Subject: Replacement tailgate lock for compact cars

Hello,

We sell spare parts to garages and need a replacement tailgate lock: the key cylinder, the release lever behind it, and two keys. We expect to sell 50,000 sets a year and want to pay no more than €9 a set ex works.

The key only locks and unlocks, and comes out in the same position either way. Once unlocked, pulling the handle opens the latch. When locked, the handle must move freely and do nothing, even if pulled with 250 N. The central locking must change the state without the key, and so must a hand inside the boot. The state must survive rough roads.

The car's own parts stay. Positions are from the lock's axis and visible face, seen from the front:
- Handle seat: 26 mm bore down to 20 mm deep, 20 mm front opening. Two opposite catch edges lie 14.5 mm deep, on a line 50° from horizontal. The upper one is a tongue, 2.5 mm wide and 14.2 mm from the axis, in a 6.5 mm wide groove that stops turning.
- Handle pusher: 4 mm wide, round-topped, 58.5 mm to the right, 3 mm below the axis and 43 mm deep. It rises up to 6 mm.
- Latch rod: needs at least 10 mm of travel against a momentary 40 N.
- Central locking rod: 16 mm of stroke, 20 N.
- Both rods are 3 mm, with square-bent ends 7 mm long, bent at R3.
- Switch plunger: 21.5 mm from the axis, 22° to the right of straight below, 37.5 mm deep. Locking must press it 1 mm outward.

Everything behind the handle must stay within 90 x 75 mm and 65 mm of depth in any position. A set with both keys should weigh under 280 g.

We need at least 20,000 key codes. The key should go in either way up and turn at 0.6 N m or less. The lock lives outdoors from -40 to +80 °C, with road salt and car washes, and must not hold water that freezes.

Regards,
Purchasing, body hardware

The designer's answer:

**What the handle, rods and key ask**

The pusher gives 6 mm and the latch wants 10 mm, so the lever must multiply the movement. It must also carry 250 N when someone pulls hard against the end of the stroke. The key has a separate job: it sets a state, returns to the middle and comes out. That state must also change while the cylinder is locked, so the cylinder and the state cannot be one rigid piece.

**Where the lever pivots**

Pivoting the lever on the lock's own axis would save a boss. The pusher would then act at 58.5 mm, and 6 mm of rise would turn the lever by only 0.10 rad. For 10 mm of travel the rod would need an arm of 98 mm, which does not fit the 90 x 75 mm room.

I put the pivot 46 mm beside the axis. The pusher acts 12.5 mm from it and the rod 35.6 mm. A swing of 20° moves the rod 2 x 35.6 x sin 10° = 12.4 mm for about 4.5 mm at the pusher. The price is effort: 40 x 35.6 / 12.5 = 114 N at the pusher, before friction and the return spring.

**Letting a locked handle miss**

Locking could block the lever. A hard pull would then put 250 x 12.5 = 3.1 N m into the locking parts, and a thief could work on them through the handle. Instead, the pusher acts on a slide in the lever, and locking draws that slide out of its path.

Unlocked, the slide's heel reaches 59.7 mm from the lock's axis, so it overlaps the pusher by 3.2 mm. Locked, it has moved 5.3 mm inward and the pusher passes with about 2 mm to spare. The heel's underside is hooked by 15°, so the handle's force holds the slide out. The slide is 31.7 mm long in a 9.8 mm guide, so that the link's off-centre pull cannot cock it.

**Keeping the state apart from the key**

An output ring turns on the core's tail and carries the state. Its crank, 7.7 mm long, turns 40° and moves the slide by 2 x 7.7 x sin 20° = 5.3 mm through a link with two ball sockets.

The key turns 50° each way. A driver on the core has a dog in a slot of the ring. The first 10° are free, the next 40° carry the ring over, and the way back leaves it there. A torsion spring of 1 mm wire, wound up by 65°, brings the core back to the middle. At full turn it resists with 185,000 x 1⁴ / (64 x 16 x 3) = 60 N mm/rad times 2.0 rad, or 0.12 N m.

A sprung 3 mm ball holds the ring. It runs on two 17° ramps that meet in a crest, so the ring cannot rest between its stops. I estimate 14 N of spring force on the crest, which takes 14 x tan 17° x 12.5 = 54 N mm to pass.

A nylon arm keyed to the ring takes the central locking rod at 20.2 mm, which gives 13.8 mm of stroke. The same arm carries the cam for the switch. A finger on the ring, reaching 31 mm out, locks and unlocks from inside the boot.

**Enough codes in a 26 mm seat**

Pin tumblers need a second set of pins and springs outside the core. Between a 14 mm core and the 26 mm seat there are only 6 mm on the radius, and two walls must come out of that. Wafers keep their springs inside the core.

I use four levels, 0.6 mm apart. Neighbouring cuts differ by two levels at most, so that the key's ramps stay near 40°. Seven wafers give 8,042 codes and eight give 28,642, so there are eight.

With the key out, each wafer stands 0.9 to 1.1 mm in a channel of the sleeve. One wrong level leaves a square corner of a wafer about 0.44 mm in a channel, before play. Alternate wafers face opposite ways, and both faces of the key carry the same track, so it works either way up. The channels are shut at the front, so the first wafer also holds the locked core against a pull.

**Water and frost**

A sprung stainless shutter closes the key slot from behind. A greased silicone O-ring, 16 x 1.5, sits in a 1.3 mm gap round the core's neck: 13% squeeze. It stays soft at -40 °C. Water that passes the shutter runs along the lower channel and out at the open rear.

**Materials and processes for €9**

Turned and milled brass would suit the barrel, sleeve and core, but each would need many cuts. At 50,000 a year dies pay back, so housing, sleeve, core, driver, ring, lever and slide are zinc die castings. They need draft, even walls and flat partings. Cutting is kept to the pivot and pin holes, the sleeve's bore and the core's neck, where a parting line would spoil the seal.

- The cap and shutter are pressed from stainless 304, and the wafers are blanked from brass strip.
- The link and rod clips are moulded in acetal, which can spring over a ball or through an eye. The arm and key heads are glass-filled nylon.
- The pivot pin is cold headed and zinc plated.
- The key blades are blanked nickel silver. Only the coded track is milled.

One rod clip serves both rods, and one size of E-clip serves both shafts. The O-ring, E-clips, roll pin, shutter pin, ball and key ring are bought.

**Putting it together**

1. Load the wafers and their springs into the core. Lay the shutter, its pin and spring in the head, and swage the cap over them.
2. Hold the wafers flush. Pass the O-ring over them onto the neck, then slide on the sleeve.
3. Push this unit into the housing from the front and press in the roll pin.
4. From behind, add the centring spring, driver, detent, ring and arm, then the E-clip.
5. Press the pivot pin into the lever, lay in the slide, push the pin through the housing's boss and clip it.
6. Snap on the link and rod clips and hook on the return spring.
7. Try both keys and a wrong one.

**Check against the brief**

- Volume: dies, moulds and press tools suit 50,000 sets a year, but their output isn't worked out yet.
- Price: not costed; quotes have to be summed against €9 before release. Castings used nearly as cast, the shared clips and the bought standard parts serve it.
- Handle seat: the sizes fit. The barrel is 25.8 mm at most, the cap 19 mm, and the barbs catch at 14.3 mm, the upper one by 0.4 mm. Play in the bore can take 0.24 mm of that, so the hold needs a tolerance sum.
- Room: met, at about 82 x 69 x 57 mm with the moving parts swept and both rod clips pointing outward.
- Mass: about 244 g by estimate, to be weighed.
- Latch rod: 12.4 mm of travel, met. The clip's stress at 40 N is estimated at 40 MPa, but acetal yields near 35 MPa at 80 °C, so the clip must be thickened and tested hot.
- Locked handle: met, with about 2 mm of clearance.
- Unlocked handle at 250 N: to be tested. I estimate that the housing yields at about 440 N.
- Central locking: met on stroke, 13.8 of 16 mm. It needs 54 / 20.2 = 2.7 N before friction, against 20 N.
- Switch: pressed about 1.1 mm against 1 mm. Play on the shaft can take 0.1 mm of that and the core's play 0.07 mm, which leaves too little. The cam has to rise by about 0.2 mm, then be tested.
- Locking and unlocking from the boot: about 2 N at the finger before friction, to be tested.
- Holding the state on rough roads: to be tested.
- Codes and key either way up: met, with 28,642 codes.
- Key out in one position: met, as the wafers meet the channels only there.
- Rod ends: the clips take 7.1 mm from the shank's middle; the buyer must say where the 7 mm starts.
- Key torque: estimated below 0.45 N m, to be tested cold.
- Temperature, salt, washing and frost: to be tested.

Four weak spots stay open. There is no overload clutch, so a forced key or a screwdriver bears on the wafers, whose strength has to be worked out. A rod clip would creep under a lasting pull above about 30 N, and less when hot, so I have to ask for the rods' resting pull. Play can take up to 0.5 mm of the detent ball's 1.2 mm travel, so the fits must be tightened. Some die faces on the lever, link, core and slide shut off at under 2° and will wear and flash sooner, so they need more draft.

design.py (build123d, millimetres) builds the pieces and their assembly, and ends with product, the parts list, where each made piece names the folder of its shop programs. Its other words: bodies: what moves as one, the first standing still; joins: how the copies of a body hold; joints: a tree, each at 0 in the pose drawn; after: joints that move first; holds_by: the pair that keeps a setting, or hand, or load; loose: taken away before the rest moves; flexible: thin and springy; stops: copies that meet at the end of a range; loops: pins that close a linkage; followers: pushed along until they touch; springs: their two ends; order: each copy with the way it comes from, and how far; show: about six seconds of the product at work; stands: false if it is held, hung or bolted down; mounted: what a wall, door or bench holds; window: a spring in windows of both bodies; part_of: the larger machine; in_place: wound, tied or threaded where it sits; yearly: how many are made in a year; spec: the ratings, loads, sizes and flows of such a product; turn: leaves its place by turning; aside: pushed off its place meanwhile. Part 1 of 2:

FILE: design.py
"""Tailgate lock: wafer cylinder, locking link, release lever and two keys.

The lock's axis is Y, and depths run back from the cap's face. Outlines are (x, z) and angles
run anticlockwise, both as seen from the front. It is drawn unlocked, with the key out.
Bore, seal, detent, slide and pivot are greased.
"""
from contextlib import contextmanager
from math import asin, cos, degrees, hypot, radians, sin, sqrt, tan

from build123d import *


DRAFT, PLAY, BLEND = 1, 0.1, 0.4
CAST_FIT, STOCK_FIT = 0.2, 0.15  # clearance of a cast hole on a cast piece, and on strip or a pin
HEIGHT = 127.3  # of the lock's axis

# Key: lengths run from its shoulder toward the tip
BLADE_W, BLADE_T, BLADE_L, SHOULDER_W, SHOULDER_L = 8, 3, 29, 10, 12
TRACK_W, TRACK_DEPTH, CUT_FLAT, FUNNEL_W = 3, 1, 1.4, BLADE_W
CODE, CODE_STEP, FIRST_CUT, PITCH = (2, 3, 1, 3, 4, 2, 3, 2), 0.6, 4.3, 2.8  # cuts 1 to 4; neighbours differ by two at most
TONGUE_D, TONGUE_W, TONGUE_AT = 5, 2.6, -7
EAR_W, EAR_Y = 0.9, (-13, -10)
TANG, TANG_HOLE_AT = [(5, -14), (10, -14), (13, -36), (11, -41)], -18
BOW_R, BOW_AT, BOW_LEAN, BOW_T = 16.5, -36.5, 9, 7
BOW_STEPS = [(0, 0, 0), (0.3, 0.1, 2), (1, 0.8, 2.7), (3.4, 6, BOW_T / 2)]  # inset at the rim, inset at the base, height
BOW_SLOT, BOW_SLOT_W = [(-6.4, -45.3), (0, -46.8), (6.4, -45.3)], 4.6
BADGE_R, BADGE_AT, BADGE_DOME = 7, -29, 0.6
KEY_RING_R, KEY_RING_WIRE = 12, 0.9
KEY_LEAN, KEY_CARRY, KEY_DRAW, KEY_PUSH = 9, (-54, -89), -70, 50

# Cap, shutter, core and wafers
KEY_ANGLE, KEY_TURN, KEY_SLOT = 48, 50, (10.6, 3.3)
CAP_R, CAP_L, CAP_T, CAP_CORNER, CAP_RIM_R = 9.5, 6, 0.4, 1.3, 8.4
CAP_KEY_W, CAP_KEY_FRONT = 3, 4.2
SHUTTER_W, SHUTTER_T, SHUTTER_H, SHUTTER_OPEN = 11.4, 0.3, 4.8, 90
KNUCKLE_R, KNUCKLE_W, KNUCKLE_CURL, KNUCKLE_RELIEF = 0.55, 3, 270, 0.75
HINGE_D, HINGE_L, HINGE_Z = 1, 14, -2.7
MOUTH_W, MOUTH_Z, HOLLOWS_Z = 11.8, (-3.7, 2.5), (5.3, -6)
BORE_R, CORE_R, NECK_R, NECK_END = 7, 6.93, 8, 8.5
NECK_LEAD_L, NECK_LEAD_ANGLE, NECK_ROUND = 0.7, 20, 0.2  # the O-ring's lead-in, ISO 3601-2
KEY_HOME, KEYWAY = 6.3, (8.14, 3.14)  # takes the 8 x 3 blade
LEAD_IN, LEAD_IN_L = (11, 4.4), 2.8
FLATS_FRONT, FLATS, TAIL_END = 35.5, 11, 45.4
WAFER_T, WAFER_W, WAFER_R, THROW, DEEP_THROW, WAFER_CORNER = 1, 6.4, 6.9, 1.2, 1, 0.3
WINDOW_W, NOSE_W, SEAT_X, SEAT_Z = 3.3, 1.1, 2.5, 4.8
POCKET_D, POCKET_Z, POCKET_FLOOR = 2.1, 4.1, -3.6

# Sleeve and housing
FACE, COLLAR, BACK, REAR = 8.5, 28, 33, 37.5
LUG_FRONT, LUG_R, LUG_SPAN = 6.2, 12, 44
SLEEVE_R, SLEEVE_END, SEAL_R, SEAL_CORD, SEAL_LEAD, SEAL_FLOOR = 10.2, 31, 9.3, 1.5, 0.25, 8  # for an O-ring 16 x 1.5
CHANNEL_W, CHANNEL_FRONT, SPLINE_W, SPLINE_R, SPLINE_END = 6.6, 9.8, 3, 11.2, 16
ROLL_PIN_D, ROLL_PIN_L, ROLL_PIN_T, ROLL_PIN_Y, ROLL_PIN_R = 4, 5, 0.8, 22, 7.5  # ISO 8752
BARREL_R, COLLAR_R = 12.9, 15
BARB_ANGLE, BARB_W, RAIL_W = 50, 6.2, 1.7
BARB = [(11.5, 9), (12.3, 9), (14.7, 12.5), (14.6, 14.3), (11.5, 14.3)]
RAIL = [(13, 14.3), (14.3, 14.3), (15.6, 15.2), (15.6, 20.5), (13, 20.5)]
RAIL_BED = [(11.5, 14.3), (14, 14.3), (14, 20.5), (14.7, 21.3), (14.85, 28.6), (11.5, 28.6)]
DRAIN_ANGLE, DRAIN_W, DRAIN_R, GAP_SPAN, GAP_R = -6, 3.4, 13.8, (42, 66), 12.5
PIVOT, PIN_D, BOSS_R, BOSS_FRONT = 46, 6, 4.95, 20.5
RIB_FRONT, RIB_STEP = 21.3, 31
RIB, RIB_ROOT = [(4.6, 12), (4.6, 10.2), (46.5, 3.15), (46.8, 4.9)], [(9, 6.7), (11.6, 9.6), (7, 10.8)]
PLATE_FRONT, PLATE = 30.5, [(19.5, 8.4), (23.4, 13.3), (49.6, 9.6), (59.9, 2.2), (56.2, -3.1), (46, -4.6), (46, 4)]
POST, POST_MARK = [(38.6, -5.2), (39.6, -7.9), (44.8, -7.1), (44.8, -3.2)], (41.1, -6)
TAB_FRONT, TAB, EYE, EYE_D = 31, [(9.8, -10.3), (17.6, -16.4), (20.5, -14.8), (19.3, -8.4)], (18, -13.5), 1.8
GUARD_R, GUARD_SPAN, GUARD_ROOT, GUARD_END, GUARD_NOSE = (16.4, 18.3), (-96, -31), 12, 35, 1.2
STAY_SPAN, STAY_END = 10, 36.6
SPIGOT_R, WEB = 4.45, [(33.6, -6), (46, -4), (46, 4), (11, 10), (11, 6.8), (32, 3.2), (33.4, 1.2)]
BUTTRESS, BUTTRESS_W = (-12.6, -7.5), 6.5  # along the swung lever
RECESS_R, FIXED_LUG_R, PINCH_W, PINCH_LEAD, LUG_TRACK = 13.5, 11.7, 3, 0.8, 29.4
STOP_ANGLE, STOP_SPAN, STOP_DEPTH, STOP_R = -85, 14, 2, 13
DETENT_R, DETENT_ANGLE, DETENT_FLOOR, DETENT_BALL = 12.5, 85, 29, 3
RAMP, RAMP_DEPTH, RAMP_END, RAMP_R = 17, 1.3, 4.9, (10.1, 13.7)

# Driver, output ring, cam arm and link
DRIVER_R, DRIVER_TAB, DRIVER_LUG, DOG_R, DOG_SPAN = 9.6, 25, (10.1, 11.4), (8.4, 11.3), 8
RING_BORE, RING_GAP = 6.1, 0.25  # the gap to the collar is end play, which the detent's spring takes up
RING_TURN, RING_HUB, RING_BACK, RING_SPAN = 40, 10, 40, 205
RING_R, RIM_R, RIM_END, RIM_START, RIM_GROOVE, RIM_GAP, SKIRT_SPAN = 16.4, 14.6, 42.5, 40, 45.5, (63, 69), (78, 140)
FINGER_ANGLE, FINGER_T, FINGER_R, FINGER_Y = 27, 2, (28.5, 31), (34.5, 40.8)
FINGER = [(9, 1), (9, -2.6), (23, -2.6), (27, -1), (31, -1), (31, 1)]  # along its own ray
CRANK_R, CRANK_ANGLE, CRANK_ROOT_R = 7.7, 62, 2.7
BALL_Y, BALL_D, STUD_D = 53.8, 5, 3.2
STUD_ROOT_D, STUD_NECK = 3.8, 50
ARM_T, ARM_R, ARM_ANGLE, ARM_EYE_R, ARM_RIM = 2.5, 20.2, -121, 4.9, 38.5
ARM_HUB, ARM_W, PEG_AT, PEG_D = 4.2, 7.6, 7.3, 3
CAM_FRONT, CAM_STEP, CAM_MARKS = 35, 40.5, [(-4.2, -20.1), (4.4, -19.7)]
CAM_NOTCH = 1.2, 6, 17  # width, length, angle
CAM_INNER, CAM_OUTER = [(-5.5, -17.9), (1.3, -18.7), (7.6, -17.2)], [(8.3, -19.5), (2.5, -21.5), (-8, -21.4)]
SOCKET_R, SOCKET_FRONT, SOCKET_BACK, SOCKET_MOUTH = 4.6, 51.6, 57, 4.3
SOCKET_D, LIP_BACK, LIP_LEAD, LIP_WINDOW, SLIT_L = 5.14, 52.45, 0.5, (3.2, 5.5), 10
STEM_W, STEM_BACK = 5.6, 56
STEM_FLANGE, STEM_WEB = 1.8, 1.6

# Lever and lock slide: outlines are from the pivot
SWING, LEVER_FRONT, LEVER, HUB_R, HUB_END = 20, 36, 45, 4.5, 49.5
ROD_R, ROD_ANGLE, ROD_EYE_R, ROD_HOLE, ARM_ROOT = 35.6, 131, 4.4, 5.1, 8.4
POCKET, POCKET_DEPTH, RIM_W = (12, 28), 1.3, 1.8
STIFFENERS = {-1: (15, 28), 1: (12, 23)}  # the longer one stops short of the rod clip's swing
TAIL = [(-38.5, -8.8), (-32.9, -6.6), (-24, -4.9), (-1, -4.9), (0, 6), (-18, 10.9), (-36.8, 2.1)]
TAIL_END_FACE, TAIL_RISE, TAIL_CREASE = TAIL[:3] + [(-22, -4.9), (-25, 7.6), TAIL[-1]], 2, (-31.5, -6)
SPRING_ARM = [(-1.2, -5.2), (7.4, -5.2), (7.4, -6.6), (2.3, -17), (2.4, -18.4), (4.9, -19.8), (4.3, -21.8), (1.6, -21.4), (-0.2, -18.6), (-0.6, -16)]
SPRING_ARM_T, HOOK_AT = 2.1, (1, -17.6)
LOWER_WALL, GUIDE_W, WALL = (-1.2, 7.4), 9.8, 2
UPPER_WALL = [(-3.6, 4.9), (2.8, 4.9), (2.8, 6.9), (-1.2, 6.9), (3.4, 12.6), (2.3, 13.6), (-3.6, 7)]
GUIDE_X, GUIDE_FRONT, STOP_RAIL_T = (-17, 5.6), 41.5, 3.5
FLOOR = [(GUIDE_X[0], 5), (-4, 5), (3.4, 12.6), (7, 9.5), (7, 3.5), (HUB_R, 2), (HUB_R, -4.9), (7.4, -4.9), (7.4, -6.9), (GUIDE_X[0], -6.9)]
PAD, PAD_FRONT, PAD_STEP, STUD_X = [(11.6, 13.5), (11.6, -0.4), (9.3, -3.4), (10.6, -4.6), (13.7, -1.3), (13.7, 13.5)], (33.3, 34), 7.8, 12
HEEL, HEEL_FRONT, HEEL_HOOK, HANDLE_X = (10, -2.1), 41.5, 15, 12.6
SLIDE_FRONT, SLIDE_TIP, SLIDE_TRAVEL, OVERRUN, SWING_ROOM = 39, -18, 5.3, 0.3, 1.4
SLIDE_SLOT, SLIDE_HOLLOW = 6.2, (-15.5, -7, 4.5)
PIN_TIP, PIN_RUN, PIN_CHAMFER = 16.5, 5.9, 1.2
PIN_SEAT, PIN_HEAD_D, PIN_HEAD_T = 6.08, 8.6, 1.5  # knurled seat and head
GROOVE_D, GROOVE_W, CLIP_D, CLIP_T, CLIP_ANGLE = 4, 0.75, 9, 0.7, 25  # DIN 6799 size 4
PRONG_R, PRONG_L, CLIP_SLIT, SLIT_TAPER, CLIP_HEAD_R = 2.9, 2.8, 1.4, 4, 3.8
ROD_D, ROD_BEND, ROD_FLOOR, ROD_END = 3, 3, 5, -0.6  # for the car's 3 mm rods, bent to R3 or less inside
JAW_X, JAW_T, JAW_CATCH, JAW_ANGLES = (5.5, 10), 1.6, 0.55, (308, 75)

# Coil springs: outside diameter, wire
RETURN_SPRING = 4.5, 0.5
WAFER_SPRING, DETENT_SPRING = (1.7, 0.2), (2.8, 0.5)
# Torsion springs: wire, start, heading, side of the first bend; then feeds, turns and bends (angle, radius, pitch)
SHUTTER_SPRING = 0.3, (2.15, 4.8, -3.55), (0, -23, 1), (0, 1, 23), [
    ("FEED", 3.5), ("BEND", 12 * 360 + 132.5, 0.7, 0.35), ("FEED", 0.4), ("TURN", 180), ("BEND", 60, 0.7, 0), ("FEED", 1.4)]
CENTRING_SPRING = 1, (-13, 34.85, 2), (1, 0, 0), (0, 0, -1), [
    ("FEED", 3.51), ("BEND", 93, 1.5, 0), ("TURN", 180), ("BEND", 3 * 360 + 6, 8, 1.05), ("TURN", 180), ("BEND", 93, 1.5, 0), ("FEED", 3.51)]


def polar(r, angle):
    return r * cos(radians(angle)), r * sin(radians(angle))


def turned(angle):
    return Rot(0, -angle, 0)


def level(cut):
    """How far a cut of the code lies off the middle of the blade."""
    return (cut - 2.5) * CODE_STEP


def lift(cut):
    """How far past flush the shallowest cut of any key draws a wafer on its way in."""
    return level(cut) - level(1)


def throw(cut):
    """How far past flush a wafer rests with the key out: less for cut 4, so that its nose stays well inside the key's funnel."""
    return DEEP_THROW if cut == 4 else THROW


CUTS = [(level(cut), FIRST_CUT + k * PITCH) for k, cut in enumerate(CODE)]
TRACK = [(x, y + step * CUT_FLAT / 2) for x, y in CUTS for step in (-1, 1)]
# Every second wafer is turned over, and reads the other face of the key
WAFER_PLACES = [Pos(0, KEY_HOME + y, 0) * turned(180 * (k % 2)) for k, (_, y) in enumerate(CUTS)]
WAFER_SPRING_L = SEAT_X + THROW - POCKET_FLOOR
CHANNEL_R = WAFER_R + lift(4) + STOCK_FIT
HINGE_Y = CAP_T + SHUTTER_T + KNUCKLE_R
NECK_LEAD = [(NECK_R, NECK_END - PLAY - NECK_LEAD_L), (NECK_R - NECK_LEAD_L * tan(radians(NECK_LEAD_ANGLE)), NECK_END - PLAY)]
LOST = KEY_TURN - RING_TURN
RING_FRONT, ARM_BACK, SLIDE_BACK = REAR + RING_GAP, RING_BACK + ARM_T, LEVER - PLAY
CRANK = polar(CRANK_R, CRANK_ANGLE)
LINK_L = hypot(PIVOT + STUD_X - CRANK[0], CRANK[1])
HOOK_R = (RETURN_SPRING[0] - RETURN_SPRING[1]) / 2
DETENT_Y = RING_FRONT + DETENT_R * sin(radians(RING_TURN / 2)) * tan(radians(RAMP)) - DETENT_BALL / 2 / cos(radians(RAMP))
DETENT_SPRING_L = DETENT_Y - sqrt((DETENT_BALL / 2) ** 2 - (DETENT_SPRING[0] / 2 - DETENT_SPRING[1]) ** 2) - DETENT_FLOOR  # the ball sits in its bore


@contextmanager
def extruded(start, end, mode=Mode.ADD, taper=DRAFT, on=Plane.XZ):
    """A sketch at depth start, extruded to depth end with draft."""
    axis = Vector(0, 1, 0) if on == Plane.XZ else on.z_dir
    with BuildSketch(Plane(axis * start, on.x_dir, on.z_dir)) as sketch:
        yield
    reach = axis * (end - start)
    for face in sketch.sketch.faces():
        solid = Solid.extrude(face, reach)
        walls = [f for f in solid.faces() if abs(f.normal_at().dot(axis)) < 0.5]
        add(solid.draft(walls, Plane(face.center(), z_dir=reach), taper) if taper else solid, mode=mode)


def revolved(points, mode=Mode.ADD, at=(0, 0)):
    """A profile of (radius, depth) revolved about an axis along Y."""
    add(Pos(at[0], 0, at[1]) * Solid.revolve(Face(Wire.make_polygon(points)), 360, Axis.Y), mode=mode)


def outline(points, corner=0, mode=Mode.ADD):
    face = Face(Wire.make_polygon(points))
    face = face.fillet_2d(corner, face.vertices()) if corner else face
    add(face if face.normal_at().Z > 0 else -face, mode=mode)


def band(first, second, mode=Mode.ADD):
    """The face between two arcs, each given by three points."""
    face = Face(Wire([Edge.make_three_point_arc(*first), Edge.make_line(first[2], second[0]),
                      Edge.make_three_point_arc(*second), Edge.make_line(second[2], first[0])]))
    add(face if face.normal_at().Z > 0 else -face, mode=mode)


def sector(r0, r1, a0, a1, mode=Mode.ADD):
    angles = (a0, (a0 + a1) / 2, a1)
    band([polar(r1, a) for a in angles], [polar(r0, a) for a in angles[::-1]], mode)


def strip(x0, x1, width, angle=0, off=0, mode=Mode.ADD):
    """A rectangle from x0 to x1 along a ray."""
    with Locations(Rot(0, 0, angle) * Pos((x0 + x1) / 2, off)):
        Rectangle(abs(x1 - x0), width, mode=mode)


def disc(r, at, mode=Mode.ADD):
    with Locations(at):
        Circle(r, mode=mode)


def radial(angle):
    """The plane square to a ray; its sketches are (depth, across)."""
    return Plane.YZ.rotated((0, -angle, 0))


def pinch_lug(r0, r1, root, tip):
    """A lug between the centring spring's legs, pointed so that it finds its way in."""
    with BuildPart() as lug:
        with extruded(root, tip):
            strip(r0, r1, PINCH_W, 180)
        chamfer(lug.edges().filter_by_position(Axis.Y, tip, tip).filter_by(Axis.X), PINCH_LEAD)
    return lug.part


def ball_stud(at, root, r):
    revolved([(0, root), (r, root), (STUD_D / 2, STUD_NECK), (STUD_D / 2, BALL_Y), (0, BALL_Y)], at=at)
    with Locations((at[0], BALL_Y, at[1])):
        Sphere(BALL_D / 2, rotation=(90, 0, 0))


def housing_recess():
    """Room for the centring spring and the driver, whose stops are its ends; the track of the driver's lug; the arc that stops the output ring; and the detent's pocket."""
    with BuildPart() as recess:
        with extruded(REAR, SLEEVE_END + PLAY):
            Circle(SLEEVE_R)
            sector(BORE_R, RECESS_R, 180 - KEY_TURN - DRIVER_TAB, 180 + KEY_TURN + DRIVER_TAB)
        with extruded(SLEEVE_END + PLAY, LUG_TRACK):
            sector(BORE_R, FIXED_LUG_R - PLAY, 180 - KEY_TURN - DRIVER_TAB / 2, 180 + KEY_TURN + DRIVER_TAB / 2)
        with extruded(REAR, REAR - STOP_DEPTH):
            sector(BORE_R, RECESS_R, STOP_ANGLE, STOP_ANGLE + STOP_SPAN + RING_TURN)
        with extruded(REAR, DETENT_FLOOR):
            disc(DETENT_BALL / 2 + 0.12, polar(DETENT_R, DETENT_ANGLE))
    return recess.part


def make_housing(drilled=True):
    with BuildPart() as housing:
        # Barrel and collar
        with extruded(COLLAR, FACE):
            Circle(BARREL_R)
        fillet(housing.edges().sort_by(Axis.Y)[0], 0.6)
        revolved([(0, COLLAR), (COLLAR_R - 0.7, COLLAR), (COLLAR_R - 0.1, COLLAR + 0.6), (COLLAR_R, BACK), (COLLAR_R - 0.1, REAR), (0, REAR)])
        fillet(housing.edges().filter_by_position(Axis.Y, COLLAR, COLLAR).sort_by(SortBy.LENGTH)[0], BLEND)
        # Two ribs run to the pivot's boss, and step forward on the way
        for side in (1, -1):
            rib, root = ([(x, side * z) for x, z in points] for points in (RIB, RIB_ROOT))
            with extruded(BACK, RIB_FRONT):
                outline(rib)
            with extruded(BACK, RIB_FRONT):
                outline(root)
            with extruded(BACK, BOSS_FRONT):
                outline(rib)
                strip(RIB_STEP, 2 * PIVOT, 2 * COLLAR_R, mode=Mode.INTERSECT)
        with extruded(BACK, BOSS_FRONT):
            disc(BOSS_R, (PIVOT, 0))
        with extruded(BACK, PLATE_FRONT):
            outline(PLATE, 0.8)
        # The post is the lever's rest stop, and has an ejector's pad on its face
        with extruded(BACK, BOSS_FRONT + 0.3):
            outline(POST)
        with extruded(BACK, LEVER_FRONT + SPRING_ARM_T):
            outline(POST)
        with extruded(BOSS_FRONT + 1, BOSS_FRONT):
            disc(1.4, POST_MARK)
        # Spring tab and curved guard
        with extruded(BACK, TAB_FRONT):
            outline(TAB, 1.5)
        with extruded(TAB_FRONT, BACK, Mode.SUBTRACT, 3):
            disc(EYE_D / 2, EYE)
        with extruded(BACK, GUARD_END):
            sector(*GUARD_R, *GUARD_SPAN)
            disc(GUARD_NOSE, polar(GUARD_R[1] - GUARD_NOSE - PLAY, GUARD_SPAN[0]))
            sector(RECESS_R, GUARD_R[1], GUARD_SPAN[1] - GUARD_ROOT, GUARD_SPAN[1])
        # A stay behind the guard's tip
        with extruded(GUARD_END - 0.5, STAY_END):
            sector(COLLAR_R - 0.5, GUARD_R[1] - 0.5, GUARD_SPAN[0] + 1, GUARD_SPAN[0] + STAY_SPAN)
        # Spigot and buttress keep the slide in the lever; the buttress also ends the lever's stroke
        with extruded(BACK, SLIDE_FRONT - PLAY):
            disc(SPIGOT_R, (PIVOT, 0))
            with Locations((PIVOT, 0)):
                strip(*BUTTRESS, BUTTRESS_W, SWING, (GUIDE_W - BUTTRESS_W) / 2 + (LEVER - BACK) * tan(radians(DRAFT)))
        with extruded(BACK, PLATE_FRONT):
            outline(WEB)
        # The handle's plastic snaps over two barbs; behind the upper one, two rails key it
        upper, lower = (Plane.XY.rotated((0, -angle, 0)) for angle in (BARB_ANGLE, BARB_ANGLE + 180))
        for plane, profile in ((upper, BARB), (lower, BARB), (upper, RAIL_BED)):
            with extruded(-BARB_W / 2, BARB_W / 2, taper=0, on=plane):
                outline(profile)
        for side in (1, -1):
            with extruded(side * BARB_W / 2, side * (BARB_W / 2 - RAIL_W), taper=0, on=upper):
                outline(RAIL)
        # Notches in the collar's rim
        with extruded(REAR, BACK + 1, Mode.SUBTRACT):
            disc(DRAIN_W / 2, polar(DRAIN_R + DRAIN_W / 2, DRAIN_ANGLE))
        with extruded(REAR, REAR - 1.5, Mode.SUBTRACT):
            sector(GAP_R, COLLAR_R + 1, *GAP_SPAN)
        # The sleeve's seat and spline, the recess with the centring spring's lug, and the holes for pivot and roll pin
        with extruded(FACE, SLEEVE_END + PLAY, Mode.SUBTRACT):
            Circle(SLEEVE_R + CAST_FIT / 2)
        with extruded(FACE, SPLINE_END + 0.3, Mode.SUBTRACT):
            strip(BORE_R, SPLINE_R + CAST_FIT, SPLINE_W + CAST_FIT, KEY_ANGLE + 90)
        add(housing_recess(), mode=Mode.SUBTRACT)
        add(pinch_lug(FIXED_LUG_R, RECESS_R + 0.5, SLEEVE_END, REAR - 0.2))
        if drilled:
            with extruded(BOSS_FRONT, SLIDE_FRONT, Mode.SUBTRACT, 0):
                disc(PIN_D / 2, (PIVOT, 0))
            with extruded(BORE_R, COLLAR_R, Mode.SUBTRACT, 0, radial(KEY_ANGLE + 90)):
                disc(ROLL_PIN_D / 2, (ROLL_PIN_Y, 0))
    return housing.part

def wafer_channels():
    """They are shut at the front, so that the first wafer also holds the locked core against a pull."""
    with BuildPart() as channels:
        with extruded(CHANNEL_FRONT, SLEEVE_END, taper=-0.5):
            Circle(CHANNEL_R)
            Rectangle(2 * SLEEVE_R, CHANNEL_W, mode=Mode.INTERSECT)
    return channels.part


def make_sleeve(drilled=True):
    with BuildPart() as sleeve:
        with extruded(FACE, LUG_FRONT, taper=3):
            for angle in range(0, 360, 90):
                sector(SEAL_R, LUG_R, angle - LUG_SPAN / 2, angle + LUG_SPAN / 2)
        chamfer([e for e in sleeve.edges().group_by(Axis.Y)[0] if hypot(e.center().X, e.center().Z) > LUG_R - 1], 0.7)
        with extruded(FACE, LUG_FRONT):
            Circle(SLEEVE_R - PLAY)
        # Tube, spline, seal seat with a recess for the neck's lead-in, the two wafer channels, bore and the roll pin's hole
        with extruded(FACE, SLEEVE_END):
            Circle(SLEEVE_R)
        with extruded(FACE, SPLINE_END):
            strip(BORE_R, SPLINE_R, SPLINE_W, 90)
        revolved([(0, LUG_FRONT), (SEAL_R + SEAL_LEAD, LUG_FRONT), (SEAL_R, LUG_FRONT + 2 * SEAL_LEAD), (SEAL_R, SEAL_FLOOR),
                  (NECK_R + PLAY, SEAL_FLOOR), (NECK_R, NECK_END), (0, NECK_END)], Mode.SUBTRACT)
        add(wafer_channels(), mode=Mode.SUBTRACT)
        if drilled:
            with extruded(NECK_END, SLEEVE_END, Mode.SUBTRACT, 0):
                Circle(BORE_R)
            with extruded(0, SLEEVE_R, Mode.SUBTRACT, 0, Plane.XY):
                disc((ROLL_PIN_D + PLAY) / 2, (0, ROLL_PIN_Y))
    return sleeve.part


def make_roll_pin():
    with BuildPart() as pin:
        with extruded(0, ROLL_PIN_L, taper=0, on=Plane.XY):
            sector(ROLL_PIN_D / 2 - ROLL_PIN_T, ROLL_PIN_D / 2, 8, 352)
    return pin.part


def spring_pocket():
    with BuildPart() as pocket:
        with extruded(CORE_R, POCKET_FLOOR, taper=0.5, on=Plane.YZ):
            disc(POCKET_D / 2, (0, POCKET_Z))
    return pocket.part


def keyway():
    """Its funnelled mouth, and then a stretch behind each wafer. These open to either side in turn, so that the ribs guide both edges
    of the key. The end of the last stretch stops the key's tip."""
    depths = [KEY_HOME + y for _, y in CUTS] + [KEY_HOME + BLADE_L]
    with BuildPart() as mouth:
        for depth, size in ((KEY_HOME, LEAD_IN), (KEY_HOME + LEAD_IN_L, KEYWAY)):
            with BuildSketch(Plane.XZ.offset(-depth)):
                Rectangle(*size)
        loft()
        with extruded(KEY_HOME + LEAD_IN_L, depths[0] - WAFER_T / 2, taper=0):
            Rectangle(*KEYWAY)
    rooms = [mouth.part]
    for k, span in enumerate(zip(depths, depths[1:])):
        with BuildPart() as stretch:
            with extruded(-KEYWAY[0] / 2, BORE_R, taper=-0.5, on=Plane.YZ):
                strip(*span, KEYWAY[1])
        rooms.append(turned(180 * (k % 2)) * stretch.part)
    return rooms


def make_core():
    head, shoulder, tail, groove = CAP_R - CAP_T, CAP_L - CAP_T, PIN_RUN / 2, ARM_BACK
    with BuildPart() as wafer_slot:
        for side in (1, -1):
            with extruded(0, side * BORE_R, taper=-0.5, on=Plane.YZ):
                Rectangle(WAFER_T + STOCK_FIT, WAFER_W + STOCK_FIT)
        add(spring_pocket())
    with BuildPart() as core:
        revolved([(0, CAP_T), (head - 0.9, CAP_T), (head, CAP_CORNER), (head, shoulder - 0.4), (head - 0.4, shoulder), (NECK_R, shoulder),
                  *NECK_LEAD, (CORE_R, NECK_END), (CORE_R, REAR - 0.25), (tail, REAR), (tail, groove), (GROOVE_D / 2, groove),
                  (GROOVE_D / 2, groove + GROOVE_W), (tail, groove + GROOVE_W),
                  (tail, TAIL_END - 0.4), (tail - 0.4, TAIL_END), (0, TAIL_END)])
        fillet(core.edges().filter_by(GeomType.CIRCLE).filter_by_position(Axis.Y, NECK_LEAD[0][1] - PLAY, NECK_END - PLAY / 2), NECK_ROUND)
        # A lug in the cap's notch keeps its slot in line with the keyway
        with extruded(CAP_KEY_FRONT, shoulder, taper=0):
            Circle(CAP_R)
            strip(NECK_R, CAP_R + 1, CAP_KEY_W, 90, mode=Mode.INTERSECT)
        # Two flats turn the driver; the keyway's last stretch runs out into one of them
        with extruded(FLATS_FRONT, REAR, Mode.SUBTRACT, 0):
            for angle in (0, 180):
                strip(FLATS / 2, BORE_R, 2 * BORE_R, angle)
        with extruded(-FLATS / 2, -BORE_R, Mode.SUBTRACT, -0.5, Plane.YZ):
            strip(KEY_HOME + BLADE_L, REAR, KEYWAY[1] + CAST_FIT)
        # In the head: room for the shutter, the slot for its pin, and two hollows that even the wall
        with extruded(CAP_T, KEY_HOME, Mode.SUBTRACT):
            strip(*MOUTH_Z, MOUTH_W, 90)
        with extruded(CAP_T, HINGE_Y + (HINGE_D + STOCK_FIT) / 2, Mode.SUBTRACT, 0):
            strip(-HINGE_L / 2 - PLAY, HINGE_L / 2 + PLAY, HINGE_D + STOCK_FIT, off=HINGE_Z)
        with extruded(CAP_T, shoulder - 1.1, Mode.SUBTRACT, 2):
            with Locations([(0, z) for z in HOLLOWS_Z]):
                SlotOverall(7, 2.2)
        add(keyway(), mode=Mode.SUBTRACT)
        with Locations(WAFER_PLACES):
            add(wafer_slot.part, mode=Mode.SUBTRACT)
    return core.part


def make_wafer(cut):
    """Its nose rides on one wall of the key's track. Its spring bears on the tab, which rests on the sleeve's bore while the key is out."""
    flank, tip = level(cut) + TRACK_W / 2, BLADE_T / 2 - TRACK_DEPTH + 0.15
    tab_end = sqrt((BORE_R - WAFER_CORNER) ** 2 - (SEAT_Z - WAFER_CORNER) ** 2) + WAFER_CORNER - throw(cut)
    with BuildPart() as wafer:
        with BuildSketch() as blank:
            Circle(WAFER_R)
            Rectangle(2 * BORE_R, WAFER_W, mode=Mode.INTERSECT)
            strip(SEAT_X + THROW - throw(cut), tab_end, SEAT_Z, off=SEAT_Z / 2)
            strip(-BLADE_W / 2 - throw(cut) - PLAY, BLADE_W / 2 + lift(cut) + PLAY, WINDOW_W, mode=Mode.SUBTRACT)
            strip(tip, WAFER_W / 2, NOSE_W, 90, NOSE_W / 2 - flank)
            # The four corners that lock stay square
            fillet([v for v in blank.vertices() if hypot(v.X, v.Y) < WAFER_R - PLAY], WAFER_CORNER)
        extrude(amount=WAFER_T)
    return wafer.part


def make_cap(swaged=True):
    """Before its rim is swaged, it is the cup as it leaves the press."""
    inner = CAP_R - CAP_T
    rim, bends = [(CAP_R, CAP_L + 0.35), (inner, CAP_L + 0.35)], [((CAP_R, 0), CAP_CORNER), ((inner, CAP_T), CAP_CORNER - CAP_T)]
    if swaged:
        rim = [(CAP_R, CAP_L), (CAP_RIM_R, CAP_L), (CAP_RIM_R, CAP_L - CAP_T), (inner, CAP_L - CAP_T)]
        bends += [(rim[0], 2 * CAP_T), (rim[-1], CAP_T)]
    with BuildPart() as cap:
        with BuildSketch() as section:
            outline([(0, 0), (CAP_R, 0), *rim, (inner, CAP_T), (0, CAP_T)])
            for corner, radius in bends:
                fillet(section.vertices().sort_by_distance(corner)[0], radius)
        revolve(axis=Axis.Y)
        with extruded(0, CAP_T, Mode.SUBTRACT, 0):
            RectangleRounded(*KEY_SLOT, CAP_T)
        # The notch for the core's lug
        with extruded(CAP_KEY_FRONT - PLAY, CAP_L + 1, Mode.SUBTRACT, 0):
            strip(BORE_R, CAP_R + 1, CAP_KEY_W + PLAY, 90)
    return cap.part


def make_shutter():
    """Built about its hinge."""
    with BuildPart() as shutter:
        with extruded(-KNUCKLE_R - SHUTTER_T, -KNUCKLE_R, taper=0):
            strip(0, SHUTTER_H, SHUTTER_W, 90)
            strip(0, KNUCKLE_RELIEF, SHUTTER_W - 2 * KNUCKLE_W, 90, mode=Mode.SUBTRACT)
        for side in (1, -1):
            with extruded(side * SHUTTER_W / 2, side * (SHUTTER_W / 2 - KNUCKLE_W), taper=0, on=Plane.YZ):
                sector(KNUCKLE_R, KNUCKLE_R + SHUTTER_T, 180, 180 + KNUCKLE_CURL)
    return shutter.part


def make_wire(d, start, heading, toward, moves):
    """Wire that is fed, turned and bent, move by move."""
    at, ahead, inward, path = Vector(start), Vector(heading).normalized(), Vector(toward).normalized(), []
    for move, amount, *bend in moves:
        if move == "FEED":
            path.append(Edge.make_line(at, at + ahead * amount))
        elif move == "TURN":
            inward = inward.rotate(Axis((0, 0, 0), ahead), amount)
        else:
            (r, pitch), axis, count = bend, Axis((0, 0, 0), ahead.cross(inward)), int(amount // 180) + 1
            angle, rise = amount / count, pitch * amount / count / 360
            arc = Edge.make_helix(pitch, rise, r) if pitch else Edge.make_circle(r, start_angle=0, end_angle=angle)
            path += [Plane(at + inward * r, -inward, axis.direction) * Pos(0, 0, k * rise) * Rot(0, 0, k * angle) * arc for k in range(count)]
            ahead, inward = ahead.rotate(axis, amount), inward.rotate(axis, amount)
        at = path[-1] @ 1
    with BuildPart() as wire:
        with BuildSketch(Plane(path[0] @ 0, z_dir=path[0] % 0)):
            Circle(d / 2)
        sweep(path=Wire(path), clean=False)
    return wire.part


def make_coil(outer, wire, length):
    with BuildPart() as coil:
        with BuildSketch():
            Circle(outer / 2)
            Circle(outer / 2 - wire, mode=Mode.SUBTRACT)
        extrude(amount=length)
    return coil.part


def make_return_spring():
    """A coil between two hooks."""
    outer, wire = RETURN_SPRING
    hook = make_wire(wire - 0.02, (HOOK_R, 0, outer), (0, 0, -1), (-1, 0, 0), [("FEED", outer - HOOK_R), ("BEND", 225, HOOK_R, 0)])
    with BuildPart() as spring:
        add(Pos(0, 0, 2 * HOOK_R) * make_coil(outer, wire, SPRING_L - 4 * HOOK_R))
        add([hook, Pos(0, 0, SPRING_L) * Rot(180, 0, 0) * hook])
    return spring.part


def make_driver():
    front = FLATS_FRONT + PLAY
    with BuildPart() as driver:
        # The tab passes inside the housing's lug, and meets the stops
        with extruded(REAR, front):
            Circle(DRIVER_R)
            sector(BORE_R, DRIVER_LUG[1] + PLAY, 180 - DRIVER_TAB, 180 + DRIVER_TAB)
        with extruded(REAR, front, Mode.SUBTRACT, -DRAFT):
            Circle(CORE_R + CAST_FIT / 2)
            Rectangle(FLATS + CAST_FIT, 2 * DRIVER_R, KEY_ANGLE, mode=Mode.INTERSECT)
        # The lug in front winds the centring spring, the dog behind pushes the output ring
        add(pinch_lug(DRIVER_LUG[0], DRIVER_LUG[1] - PLAY, front, LUG_TRACK + 0.2))
        with extruded(REAR, RING_BACK - 0.2):
            sector(*DOG_R, 180 - DOG_SPAN, 180 + DOG_SPAN)
    return driver.part


def make_output_ring():
    with BuildPart() as ring:
        with extruded(RING_FRONT, RING_BACK):
            Circle(RING_HUB)
            sector(BORE_R, RING_R, RIM_START, RING_SPAN)
            sector(BORE_R, RIM_R + 0.2, FINGER_ANGLE, RIM_START)
        # Rim with its notches, and the skirt over the collar
        with extruded(RING_FRONT, RIM_END):
            sector(RIM_R, RING_R, RIM_START, SKIRT_SPAN[1])
        with extruded(RING_FRONT, COLLAR + 0.5):
            sector(COLLAR_R + 0.25, RING_R, *SKIRT_SPAN)
        with extruded(RIM_END, RING_FRONT, Mode.SUBTRACT):
            strip(RING_R - 0.9, RING_R + 1, 1.3, RIM_GROOVE)
        with extruded(RIM_END, RIM_END - 1.5, Mode.SUBTRACT):
            sector(RIM_R - 0.6, RING_R + 1, *RIM_GAP)
        # The finger unlocks it from inside the boot, and passes in front of the lever and its rod clip
        with extruded(RING_FRONT, FINGER_Y[1]):
            with Locations(Rot(0, 0, FINGER_ANGLE)):
                outline(FINGER, 0.4)
        with extruded(RING_FRONT, FINGER_Y[0]):
            strip(FINGER_R[0], FINGER_R[1] - PLAY, FINGER_T - PLAY, FINGER_ANGLE)
        # Stop lug, bore, lost-motion slot, the cam arm's peg and the crank
        with extruded(RING_FRONT, RING_BACK):
            sector(BORE_R, STOP_R, STOP_ANGLE, STOP_ANGLE + STOP_SPAN)
        with extruded(RING_FRONT, REAR - STOP_DEPTH + 0.4):
            sector(DRIVER_R + 0.5, STOP_R, STOP_ANGLE, STOP_ANGLE + STOP_SPAN)
        with extruded(RING_FRONT, RING_BACK, Mode.SUBTRACT, -DRAFT):
            Circle(RING_BORE / 2)
            sector(DOG_R[0] - 0.3, DOG_R[1] + 0.3, 180 - KEY_TURN - DOG_SPAN, 180 + LOST + DOG_SPAN)
        with extruded(RING_BACK, ARM_BACK - 0.2):
            disc(PEG_D / 2, polar(PEG_AT, ARM_ANGLE))
        revolved([(0, RING_BACK), (CRANK_ROOT_R + BLEND, RING_BACK), (CRANK_ROOT_R, RING_BACK + BLEND), (CRANK_ROOT_R - PLAY, RIM_END + 0.5), (0, RIM_END + 0.5)], at=CRANK)
        ball_stud(CRANK, RIM_END + 0.5, CRANK_ROOT_R - PLAY)
        # Two ramps meet in a crest, so that the detent's ball drives the ring on to one stop or the other
        ramp = [(0, 0), (RAMP_DEPTH, RAMP_DEPTH / tan(radians(RAMP))), (RAMP_DEPTH, RAMP_END), (0, RAMP_END + RAMP_DEPTH)]
        for side in (1, -1):
            with extruded(*RAMP_R, Mode.SUBTRACT, 0, radial(DETENT_ANGLE - RING_TURN / 2)):
                outline([(RING_FRONT + depth, side * across) for depth, across in ramp])
    return ring.part


def make_cam_arm():
    eye = polar(ARM_R, ARM_ANGLE)
    with BuildPart() as arm:
        with extruded(ARM_BACK, RING_BACK):
            Circle(ARM_HUB)
            strip(0, ARM_R, ARM_W, ARM_ANGLE)
        # Cupped eye for the actuator rod's clip, and the cam for the handle's switch, with its ejector marks
        with extruded(ARM_BACK, ARM_RIM):
            disc(ARM_EYE_R, eye)
        with extruded(ARM_RIM, RING_BACK, Mode.SUBTRACT):
            disc(ARM_EYE_R - 1.2, eye)
        with extruded(ARM_BACK, CAM_FRONT):
            band(CAM_INNER, CAM_OUTER)
        with extruded(ARM_BACK, CAM_STEP, Mode.SUBTRACT):
            with Locations(CAM_OUTER[0]):
                Rectangle(*CAM_NOTCH)
        with extruded(CAM_FRONT, CAM_FRONT + 0.2, Mode.SUBTRACT):
            for mark in CAM_MARKS:
                disc(0.9, mark)
        with extruded(ARM_BACK, RING_BACK, Mode.SUBTRACT, -DRAFT):
            Circle(RING_BORE / 2)
            disc((PEG_D + CAST_FIT) / 2, polar(PEG_AT, ARM_ANGLE))
            disc(ROD_HOLE / 2, eye)
    return arm.part


def lip_window(x):
    """Behind a socket's two lips: it lets the mould form them without an undercut."""
    with BuildPart() as window:
        with extruded(LIP_BACK, SOCKET_BACK, taper=-DRAFT):
            with Locations((x, 0)):
                Rectangle(*LIP_WINDOW)
    return window.part


def make_link():
    """Built from the crank's ball along X; its sockets snap over 5 mm balls."""
    slit = STEM_W - 2 * STEM_FLANGE
    with BuildPart() as link:
        # The stem is an H on the line of the balls, since it pushes too
        with extruded(STEM_BACK, SOCKET_FRONT):
            strip(0, LINK_L, STEM_W)
        for side, face in ((-1, SOCKET_FRONT), (1, STEM_BACK)):
            with extruded(BALL_Y + side * STEM_WEB / 2, face, Mode.SUBTRACT, -DRAFT):
                strip(0, LINK_L, slit)
        for x, way in ((0, 1), (LINK_L, -1)):
            revolved([(0, SOCKET_FRONT), (SOCKET_R - 1, SOCKET_FRONT), (SOCKET_R - 0.1, SOCKET_FRONT + 1.2), (SOCKET_R, STEM_BACK),
                      (SOCKET_R - 0.8, SOCKET_BACK), (0, SOCKET_BACK)], at=(x, 0))
            with Locations((x, BALL_Y, 0)):
                Sphere(SOCKET_D / 2, 0, 90, rotation=(-90, 0, 0), align=None, mode=Mode.SUBTRACT)
            with extruded(SOCKET_FRONT, BALL_Y, Mode.SUBTRACT, 0):
                disc(SOCKET_D / 2, (x, 0))
                strip(x - SOCKET_R, x + SOCKET_R, SOCKET_MOUTH, mode=Mode.INTERSECT)
            revolved([(0, SOCKET_FRONT), (SOCKET_MOUTH / 2 + LIP_LEAD, SOCKET_FRONT), (SOCKET_MOUTH / 2 - PLAY, SOCKET_FRONT + LIP_LEAD + PLAY),
                      (0, SOCKET_FRONT + LIP_LEAD + PLAY)], Mode.SUBTRACT, (x, 0))
            # The window, and a slit into the stem that lets the lips spring over the ball
            add(lip_window(x), mode=Mode.SUBTRACT)
            with extruded(SOCKET_BACK, SOCKET_FRONT, Mode.SUBTRACT, -DRAFT):
                strip(x, x + way * SLIT_L, slit - 0.4)
    return link.part


def arm_edge(r, side, inset=0):
    """A point on the long arm's tapered edge, r from the pivot."""
    half = ARM_ROOT + (ROD_EYE_R - ARM_ROOT) * r / ROD_R - inset
    return Vector(r, side * half).rotate(Axis.Z, ROD_ANGLE)

def make_lever():
    back, eye = LEVER + ARM_T, polar(ROD_R, ROD_ANGLE)
    with BuildPart() as lever:
        with extruded(LEVER, back):
            outline([arm_edge(HUB_R, 1), arm_edge(HUB_R, -1), arm_edge(ROD_R, -1), arm_edge(ROD_R, 1)])
            disc(ROD_EYE_R, eye)
            for points in (TAIL, FLOOR, UPPER_WALL):
                outline(points)
        with extruded(LEVER, HUB_END):
            Circle(HUB_R)
        # The long arm's pocket, and two stiffeners behind it
        with extruded(LEVER, LEVER + POCKET_DEPTH, Mode.SUBTRACT, 5):
            corners = [arm_edge(POCKET[k], side, RIM_W) for k, side in ((0, 1), (0, -1), (1, -1), (1, 1))]
            outline(corners)
            disc((corners[2] - corners[3]).length / 2, polar(POCKET[1], ROD_ANGLE))
        with extruded(back, HUB_END):
            for side, ends in STIFFENERS.items():
                outline([arm_edge(ends[k], side, inset) for k, inset in ((0, PLAY), (1, PLAY), (1, RIM_W), (0, RIM_W))])
        # Two walls guide the slide; the lower one carries the spring arm, and leans for draft on both sides
        with extruded(LEVER, LEVER_FRONT):
            outline(UPPER_WALL)
        with BuildSketch(Plane.XZ.offset(-LEVER)):
            strip(*LOWER_WALL, WALL, off=-(GUIDE_W + WALL) / 2)
        extrude(amount=(LEVER - LEVER_FRONT) / cos(radians(DRAFT)), dir=(0, -1, -tan(radians(DRAFT))))
        with extruded(LEVER_FRONT + SPRING_ARM_T, LEVER_FRONT):
            outline(SPRING_ARM, 0.6)
        # Rails carry the guide on to the slide's tip and heel; the tall one meets the housing's buttress at the stroke's end
        with extruded(LEVER, GUIDE_FRONT):
            strip(GUIDE_X[0], 0, WALL, off=-(GUIDE_W + WALL) / 2)
            strip(0, GUIDE_X[1], WALL, off=(GUIDE_W + WALL) / 2)
        for end in (LEVER_FRONT, LEVER + POCKET_DEPTH):
            with extruded(LEVER, end):
                strip(GUIDE_X[0], LOWER_WALL[0], STOP_RAIL_T, off=(GUIDE_W + STOP_RAIL_T) / 2)
        # The tail rises toward its end
        with BuildPart():
            with extruded(LEVER, LEVER - TAIL_RISE):
                outline(TAIL_END_FACE)
            split(bisect_by=Plane((TAIL_CREASE[0], LEVER - TAIL_RISE, TAIL_CREASE[1]), z_dir=(-0.25, 1, -0.09)))
        with extruded(LEVER, HUB_END, Mode.SUBTRACT, 0):
            Circle(PIN_D / 2)
        with extruded(LEVER, back, Mode.SUBTRACT, -DRAFT):
            disc(ROD_HOLE / 2, eye)
    return lever.part


def heel_notch():
    """It leaves the heel hooked, so that the handle's force keeps the slide out and the ring on its stop."""
    (x, z), (dx, dz) = HEEL, polar(5, -HEEL_HOOK)
    with BuildPart() as notch:
        with extruded(HEEL_FRONT, SLIDE_BACK, taper=-DRAFT):
            outline([(x, z), (x + dx, z + dz), (x + dx, z - dx), (x - dx, z - dx)], 0.6)
    return notch.part


def make_lock_slide():
    """The handle's pusher comes up under the heel, and swings the lever through the slide.
    Locked, the link has drawn the heel in, and the pusher passes it."""
    half, (outer, bend) = GUIDE_W / 2 - PLAY, PAD[-2]
    with BuildPart() as slide:
        with extruded(SLIDE_BACK, PAD_FRONT[0]):
            outline(PAD, 0.5)
        with extruded(*PAD_FRONT, Mode.SUBTRACT):
            strip(0, 2 * STUD_X, 2 * PAD_STEP, off=2 * PAD_STEP)
        # A shank so long that the link can't cock it, with a hollow and the slot round the pivot pin
        with extruded(SLIDE_BACK, SLIDE_FRONT):
            outline([(SLIDE_TIP, -half), (HEEL[0], -half), (outer, bend), (outer, half), (SLIDE_TIP, half)], 0.4)
        with extruded(SLIDE_BACK, HEEL_FRONT):
            strip(HEEL[0], outer, 2 * half)
        add(heel_notch(), mode=Mode.SUBTRACT)
        ball_stud((STUD_X, 0), SLIDE_BACK, STUD_ROOT_D / 2)
        with extruded(SLIDE_BACK, SLIDE_FRONT, Mode.SUBTRACT, -DRAFT):
            with Locations(((SLIDE_TRAVEL + OVERRUN - SWING_ROOM) / 2, 0)):
                SlotCenterToCenter(SLIDE_TRAVEL + OVERRUN + SWING_ROOM, SLIDE_SLOT)
            strip(*SLIDE_HOLLOW)
    return slide.part


def make_pivot_pin():
    run, seat, head, groove, top = PIN_RUN / 2, PIN_SEAT / 2, PIN_HEAD_D / 2, BOSS_FRONT - PLAY, HUB_END + PIN_HEAD_T
    with BuildPart() as pin:
        revolved([(0, PIN_TIP), (run - PIN_CHAMFER, PIN_TIP), (run, PIN_TIP + PIN_CHAMFER), (run, LEVER), (seat, LEVER + 0.3), (seat, HUB_END),
                  (head, HUB_END), (head, top - 0.4), (head - 0.4, top), (0, top)])
        with extruded(groove, groove - GROOVE_W, Mode.SUBTRACT, 0):
            Circle(PIN_D)
            Circle(GROOVE_D / 2, mode=Mode.SUBTRACT)
    return pin.part


def make_rod_clip():
    """Built from the front face of the eye that it snaps into. The rod's bent end goes into the bore and keeps the prongs spread;
    the arm is then swung round until its jaw snaps sideways over the rod's straight shank."""
    shank, head, r = (ROD_HOLE - PLAY) / 2, ARM_T + PLAY, (ROD_D + PLAY) / 2
    half, roof, lip = r + JAW_T, ROD_FLOOR + 2 * r + JAW_T, ROD_FLOOR + ROD_D - JAW_CATCH
    with BuildPart() as clip:
        revolved([(0, -PRONG_L), (1.7, -PRONG_L), (shank, -1.7), (PRONG_R, -0.5), (PRONG_R, -PLAY), (shank, -PLAY),
                  (shank, head), (CLIP_HEAD_R, head), (CLIP_HEAD_R, ROD_FLOOR), (0, ROD_FLOOR)])
        add(prong_slits(), mode=Mode.SUBTRACT)
        # Arm, jaw and bore
        with extruded(0, JAW_X[0], taper=0.5, on=Plane.YZ):
            strip(head, ROD_FLOOR, 2 * half + PLAY)
        with extruded(*JAW_X, taper=0.5, on=Plane.YZ):
            outline([(head + PLAY, -half), (roof, -half), (roof, half), (head + PLAY, half)], 0.5)
        with extruded(*JAW_X, Mode.SUBTRACT, -0.5, Plane.YZ):
            disc(r, (ROD_FLOOR + r, 0))
            outline([(ROD_FLOOR, 0), (lip, 0), (lip, -r), (lip + 1, -half - PLAY), (ROD_FLOOR, -half - PLAY)])
        add(rod_bore(), mode=Mode.SUBTRACT)
    return clip.part


def prong_slits():
    """They narrow toward the head, so that the prongs are widest where the rod pulls."""
    with BuildPart() as slits:
        for angle in (45, 135):
            with extruded(-PRONG_L, ARM_T + PLAY, taper=SLIT_TAPER):
                Rectangle(2 * PRONG_R + 1, CLIP_SLIT, angle)
    return slits.part


def rod_bore():
    """Its mouth flares to the rod's bend."""
    r = (ROD_D + PLAY) / 2
    start, end = (r, ROD_FLOOR - ROD_BEND), (r + ROD_BEND, ROD_FLOOR)
    with BuildPart() as bore:
        with BuildSketch():
            with BuildLine():
                Polyline(end, (0, ROD_FLOOR), (0, ROD_END), (r, ROD_END), start)
                RadiusArc(start, end, ROD_BEND)
            make_face()
        revolve(axis=Axis.Y)
    return bore.part


def key_track():
    """The milled track: a flat at each cut, and a funnel at the tip."""
    x, y = TRACK[-1]
    with BuildSketch() as track:
        add(Face(Wire.make_polygon(TRACK, close=False).offset_2d(TRACK_W / 2)))
        outline([(x - TRACK_W / 2, y), (x + TRACK_W / 2, y), (FUNNEL_W / 2, BLADE_L), (-FUNNEL_W / 2, BLADE_L)])
    return track.sketch


def key_ears(mode=Mode.ADD):
    for side in (1, -1):
        strip(*EAR_Y, EAR_W, 90, side * (SHOULDER_W - EAR_W) / 2, mode)


def key_blank():
    """The blade before its tracks are cut; the head's plastic keys into the dumb-bell hole and two notches."""
    right = [(BLADE_W / 2, BLADE_L), (BLADE_W / 2, 0), (SHOULDER_W / 2, 0), *TANG]
    with BuildPart() as blank:
        with BuildSketch():
            outline(right + [(-x, y) for x, y in right[::-1]], 0.4)
            strip(TONGUE_AT, TANG_HOLE_AT, TONGUE_W, 90, mode=Mode.SUBTRACT)
            for y in (TONGUE_AT, TANG_HOLE_AT):
                disc(TONGUE_D / 2, (0, y), Mode.SUBTRACT)
            key_ears(Mode.SUBTRACT)
        extrude(amount=BLADE_T / 2, both=True)
    return blank.part


def make_key_blade():
    with BuildPart() as blade:
        add(key_blank())
        for side in (0, 180):
            floor = turned(side) * Pos(0, 0, BLADE_T / 2 - TRACK_DEPTH) * key_track()
            extrude(floor, TRACK_DEPTH, dir=(0, 0, cos(radians(side))), mode=Mode.SUBTRACT)
    return blade.part


def bow_outline(inset, setback, height):
    r, base = BOW_R - inset, -SHOULDER_L - setback
    x, y = polar(r, BOW_LEAN)
    foot = x - (base - BOW_AT - y) * tan(radians(BOW_LEAN))
    with BuildSketch(Plane.XY.offset(height)) as bow:
        with BuildLine():
            Polyline((x, BOW_AT + y), (foot, base), (-foot, base), (-x, BOW_AT + y))
            ThreePointArc((-x, BOW_AT + y), (0, BOW_AT - r), (x, BOW_AT + y))
        make_face()
        fillet(bow.vertices().group_by(Axis.Y)[-1], 2.5 + inset / 2)
    return bow.sketch


def make_key_head():
    with BuildPart() as head:
        loft([bow_outline(*step) for step in BOW_STEPS], ruled=True)
        with extruded(0, BOW_T / 2, Mode.SUBTRACT, -6, Plane.XY):
            SlotArc(Edge.make_three_point_arc(*BOW_SLOT), BOW_SLOT_W)
        # The domed badge, sunk in its ring
        with BuildSketch(Plane((0, BADGE_AT, BOW_T / 2), (1, 0, 0), (0, -1, 0))):
            with BuildLine():
                Polyline((0, -PLAY), (0, 0), (BADGE_R + 0.5, 0), (BADGE_R + 0.3, -BADGE_DOME), (BADGE_R - 0.3, -BADGE_DOME))
                TangentArc((0, -PLAY), (BADGE_R - 0.3, -BADGE_DOME), tangent=(1, 0))
            make_face()
        revolve(axis=Axis((0, BADGE_AT, 0), (0, 0, 1)), mode=Mode.SUBTRACT)
        with extruded(0, BLADE_T / 2, taper=0, on=Plane.XY):
            strip(TONGUE_AT, TANG_HOLE_AT, TONGUE_W, 90)
            disc(TONGUE_D / 2, (0, TONGUE_AT))
            key_ears()
        mirror(about=Plane.XY)
        add(key_blank(), mode=Mode.SUBTRACT)
    return head.part


def make_key_ring():
    return make_wire(KEY_RING_WIRE, (0, -KEY_RING_R, -KEY_RING_WIRE), (1, 0, 0), (0, 1, 0), [("BEND", 700, KEY_RING_R, KEY_RING_WIRE + 0.02)])


def make_retaining_clip():
    with BuildPart() as clip:
        with extruded(0, CLIP_T, taper=0, on=Plane.XY):
            Circle(CLIP_D / 2)
            Circle(GROOVE_D / 2, mode=Mode.SUBTRACT)
            outline([(0, 1.67), (2.2, 1.67), (5, 2.4), (5, -2.4), (2.2, -1.67), (0, -1.67)], mode=Mode.SUBTRACT)
            for angle in (110, 210):
                sector(1, 2.7, angle, angle + 40, Mode.SUBTRACT)
    return clip.part


LOCK = Pos(0, 0, HEIGHT)
CORE = LOCK * turned(KEY_ANGLE)
ON_PIVOT = LOCK * Pos(PIVOT, 0, 0)
HINGE = CORE * Pos(0, HINGE_Y, HINGE_Z)
WAFERS = [CORE * place for place in WAFER_PLACES]
DETENT = LOCK * turned(DETENT_ANGLE) * Pos(DETENT_R, 0, 0)
ALONG_Y = Rot(-90, 0, 0)
SPRING_FROM = Vector(EYE[0] + 0.3, (TAB_FRONT + BACK) / 2, HEIGHT + EYE[1])
HOOK = Vector(PIVOT + HOOK_AT[0], LEVER_FRONT + SPRING_ARM_T / 2, HEIGHT + HOOK_AT[1])
SPRING_TO = HOOK + (HOOK - SPRING_FROM).normalized() * HOOK_R
SPRING_L = (SPRING_TO - SPRING_FROM).length
KEY_AXIS = Axis((LOCK * turned(KEY_LEAN) * Pos(0, *KEY_CARRY)).position, (turned(KEY_LEAN) * Pos(1, 0, 0)).position)
HANGING = Pos(KEY_AXIS.position) * Location((0, 0, 0), KEY_AXIS.direction, -90) * Pos(-KEY_AXIS.position)
KEY_1 = HANGING * CORE * Pos(0, KEY_HOME - KEY_PUSH, 0)
KEY_2 = KEY_1 * Pos(36.5, -13, BOW_T + 0.2) * Rot(0, 0, -32)
KEY_RING = KEY_1 * Pos(8.5, -58.1, 2) * Rot(0, 0, 11) * Rot(0, 104, 0)


def wafers(cut):
    wafer = make_wafer(cut)
    return [place * Pos(throw(cut), WAFER_T / 2, 0) * Rot(90, 0, 0) * wafer for place, own in zip(WAFERS, CODE) if own == cut]
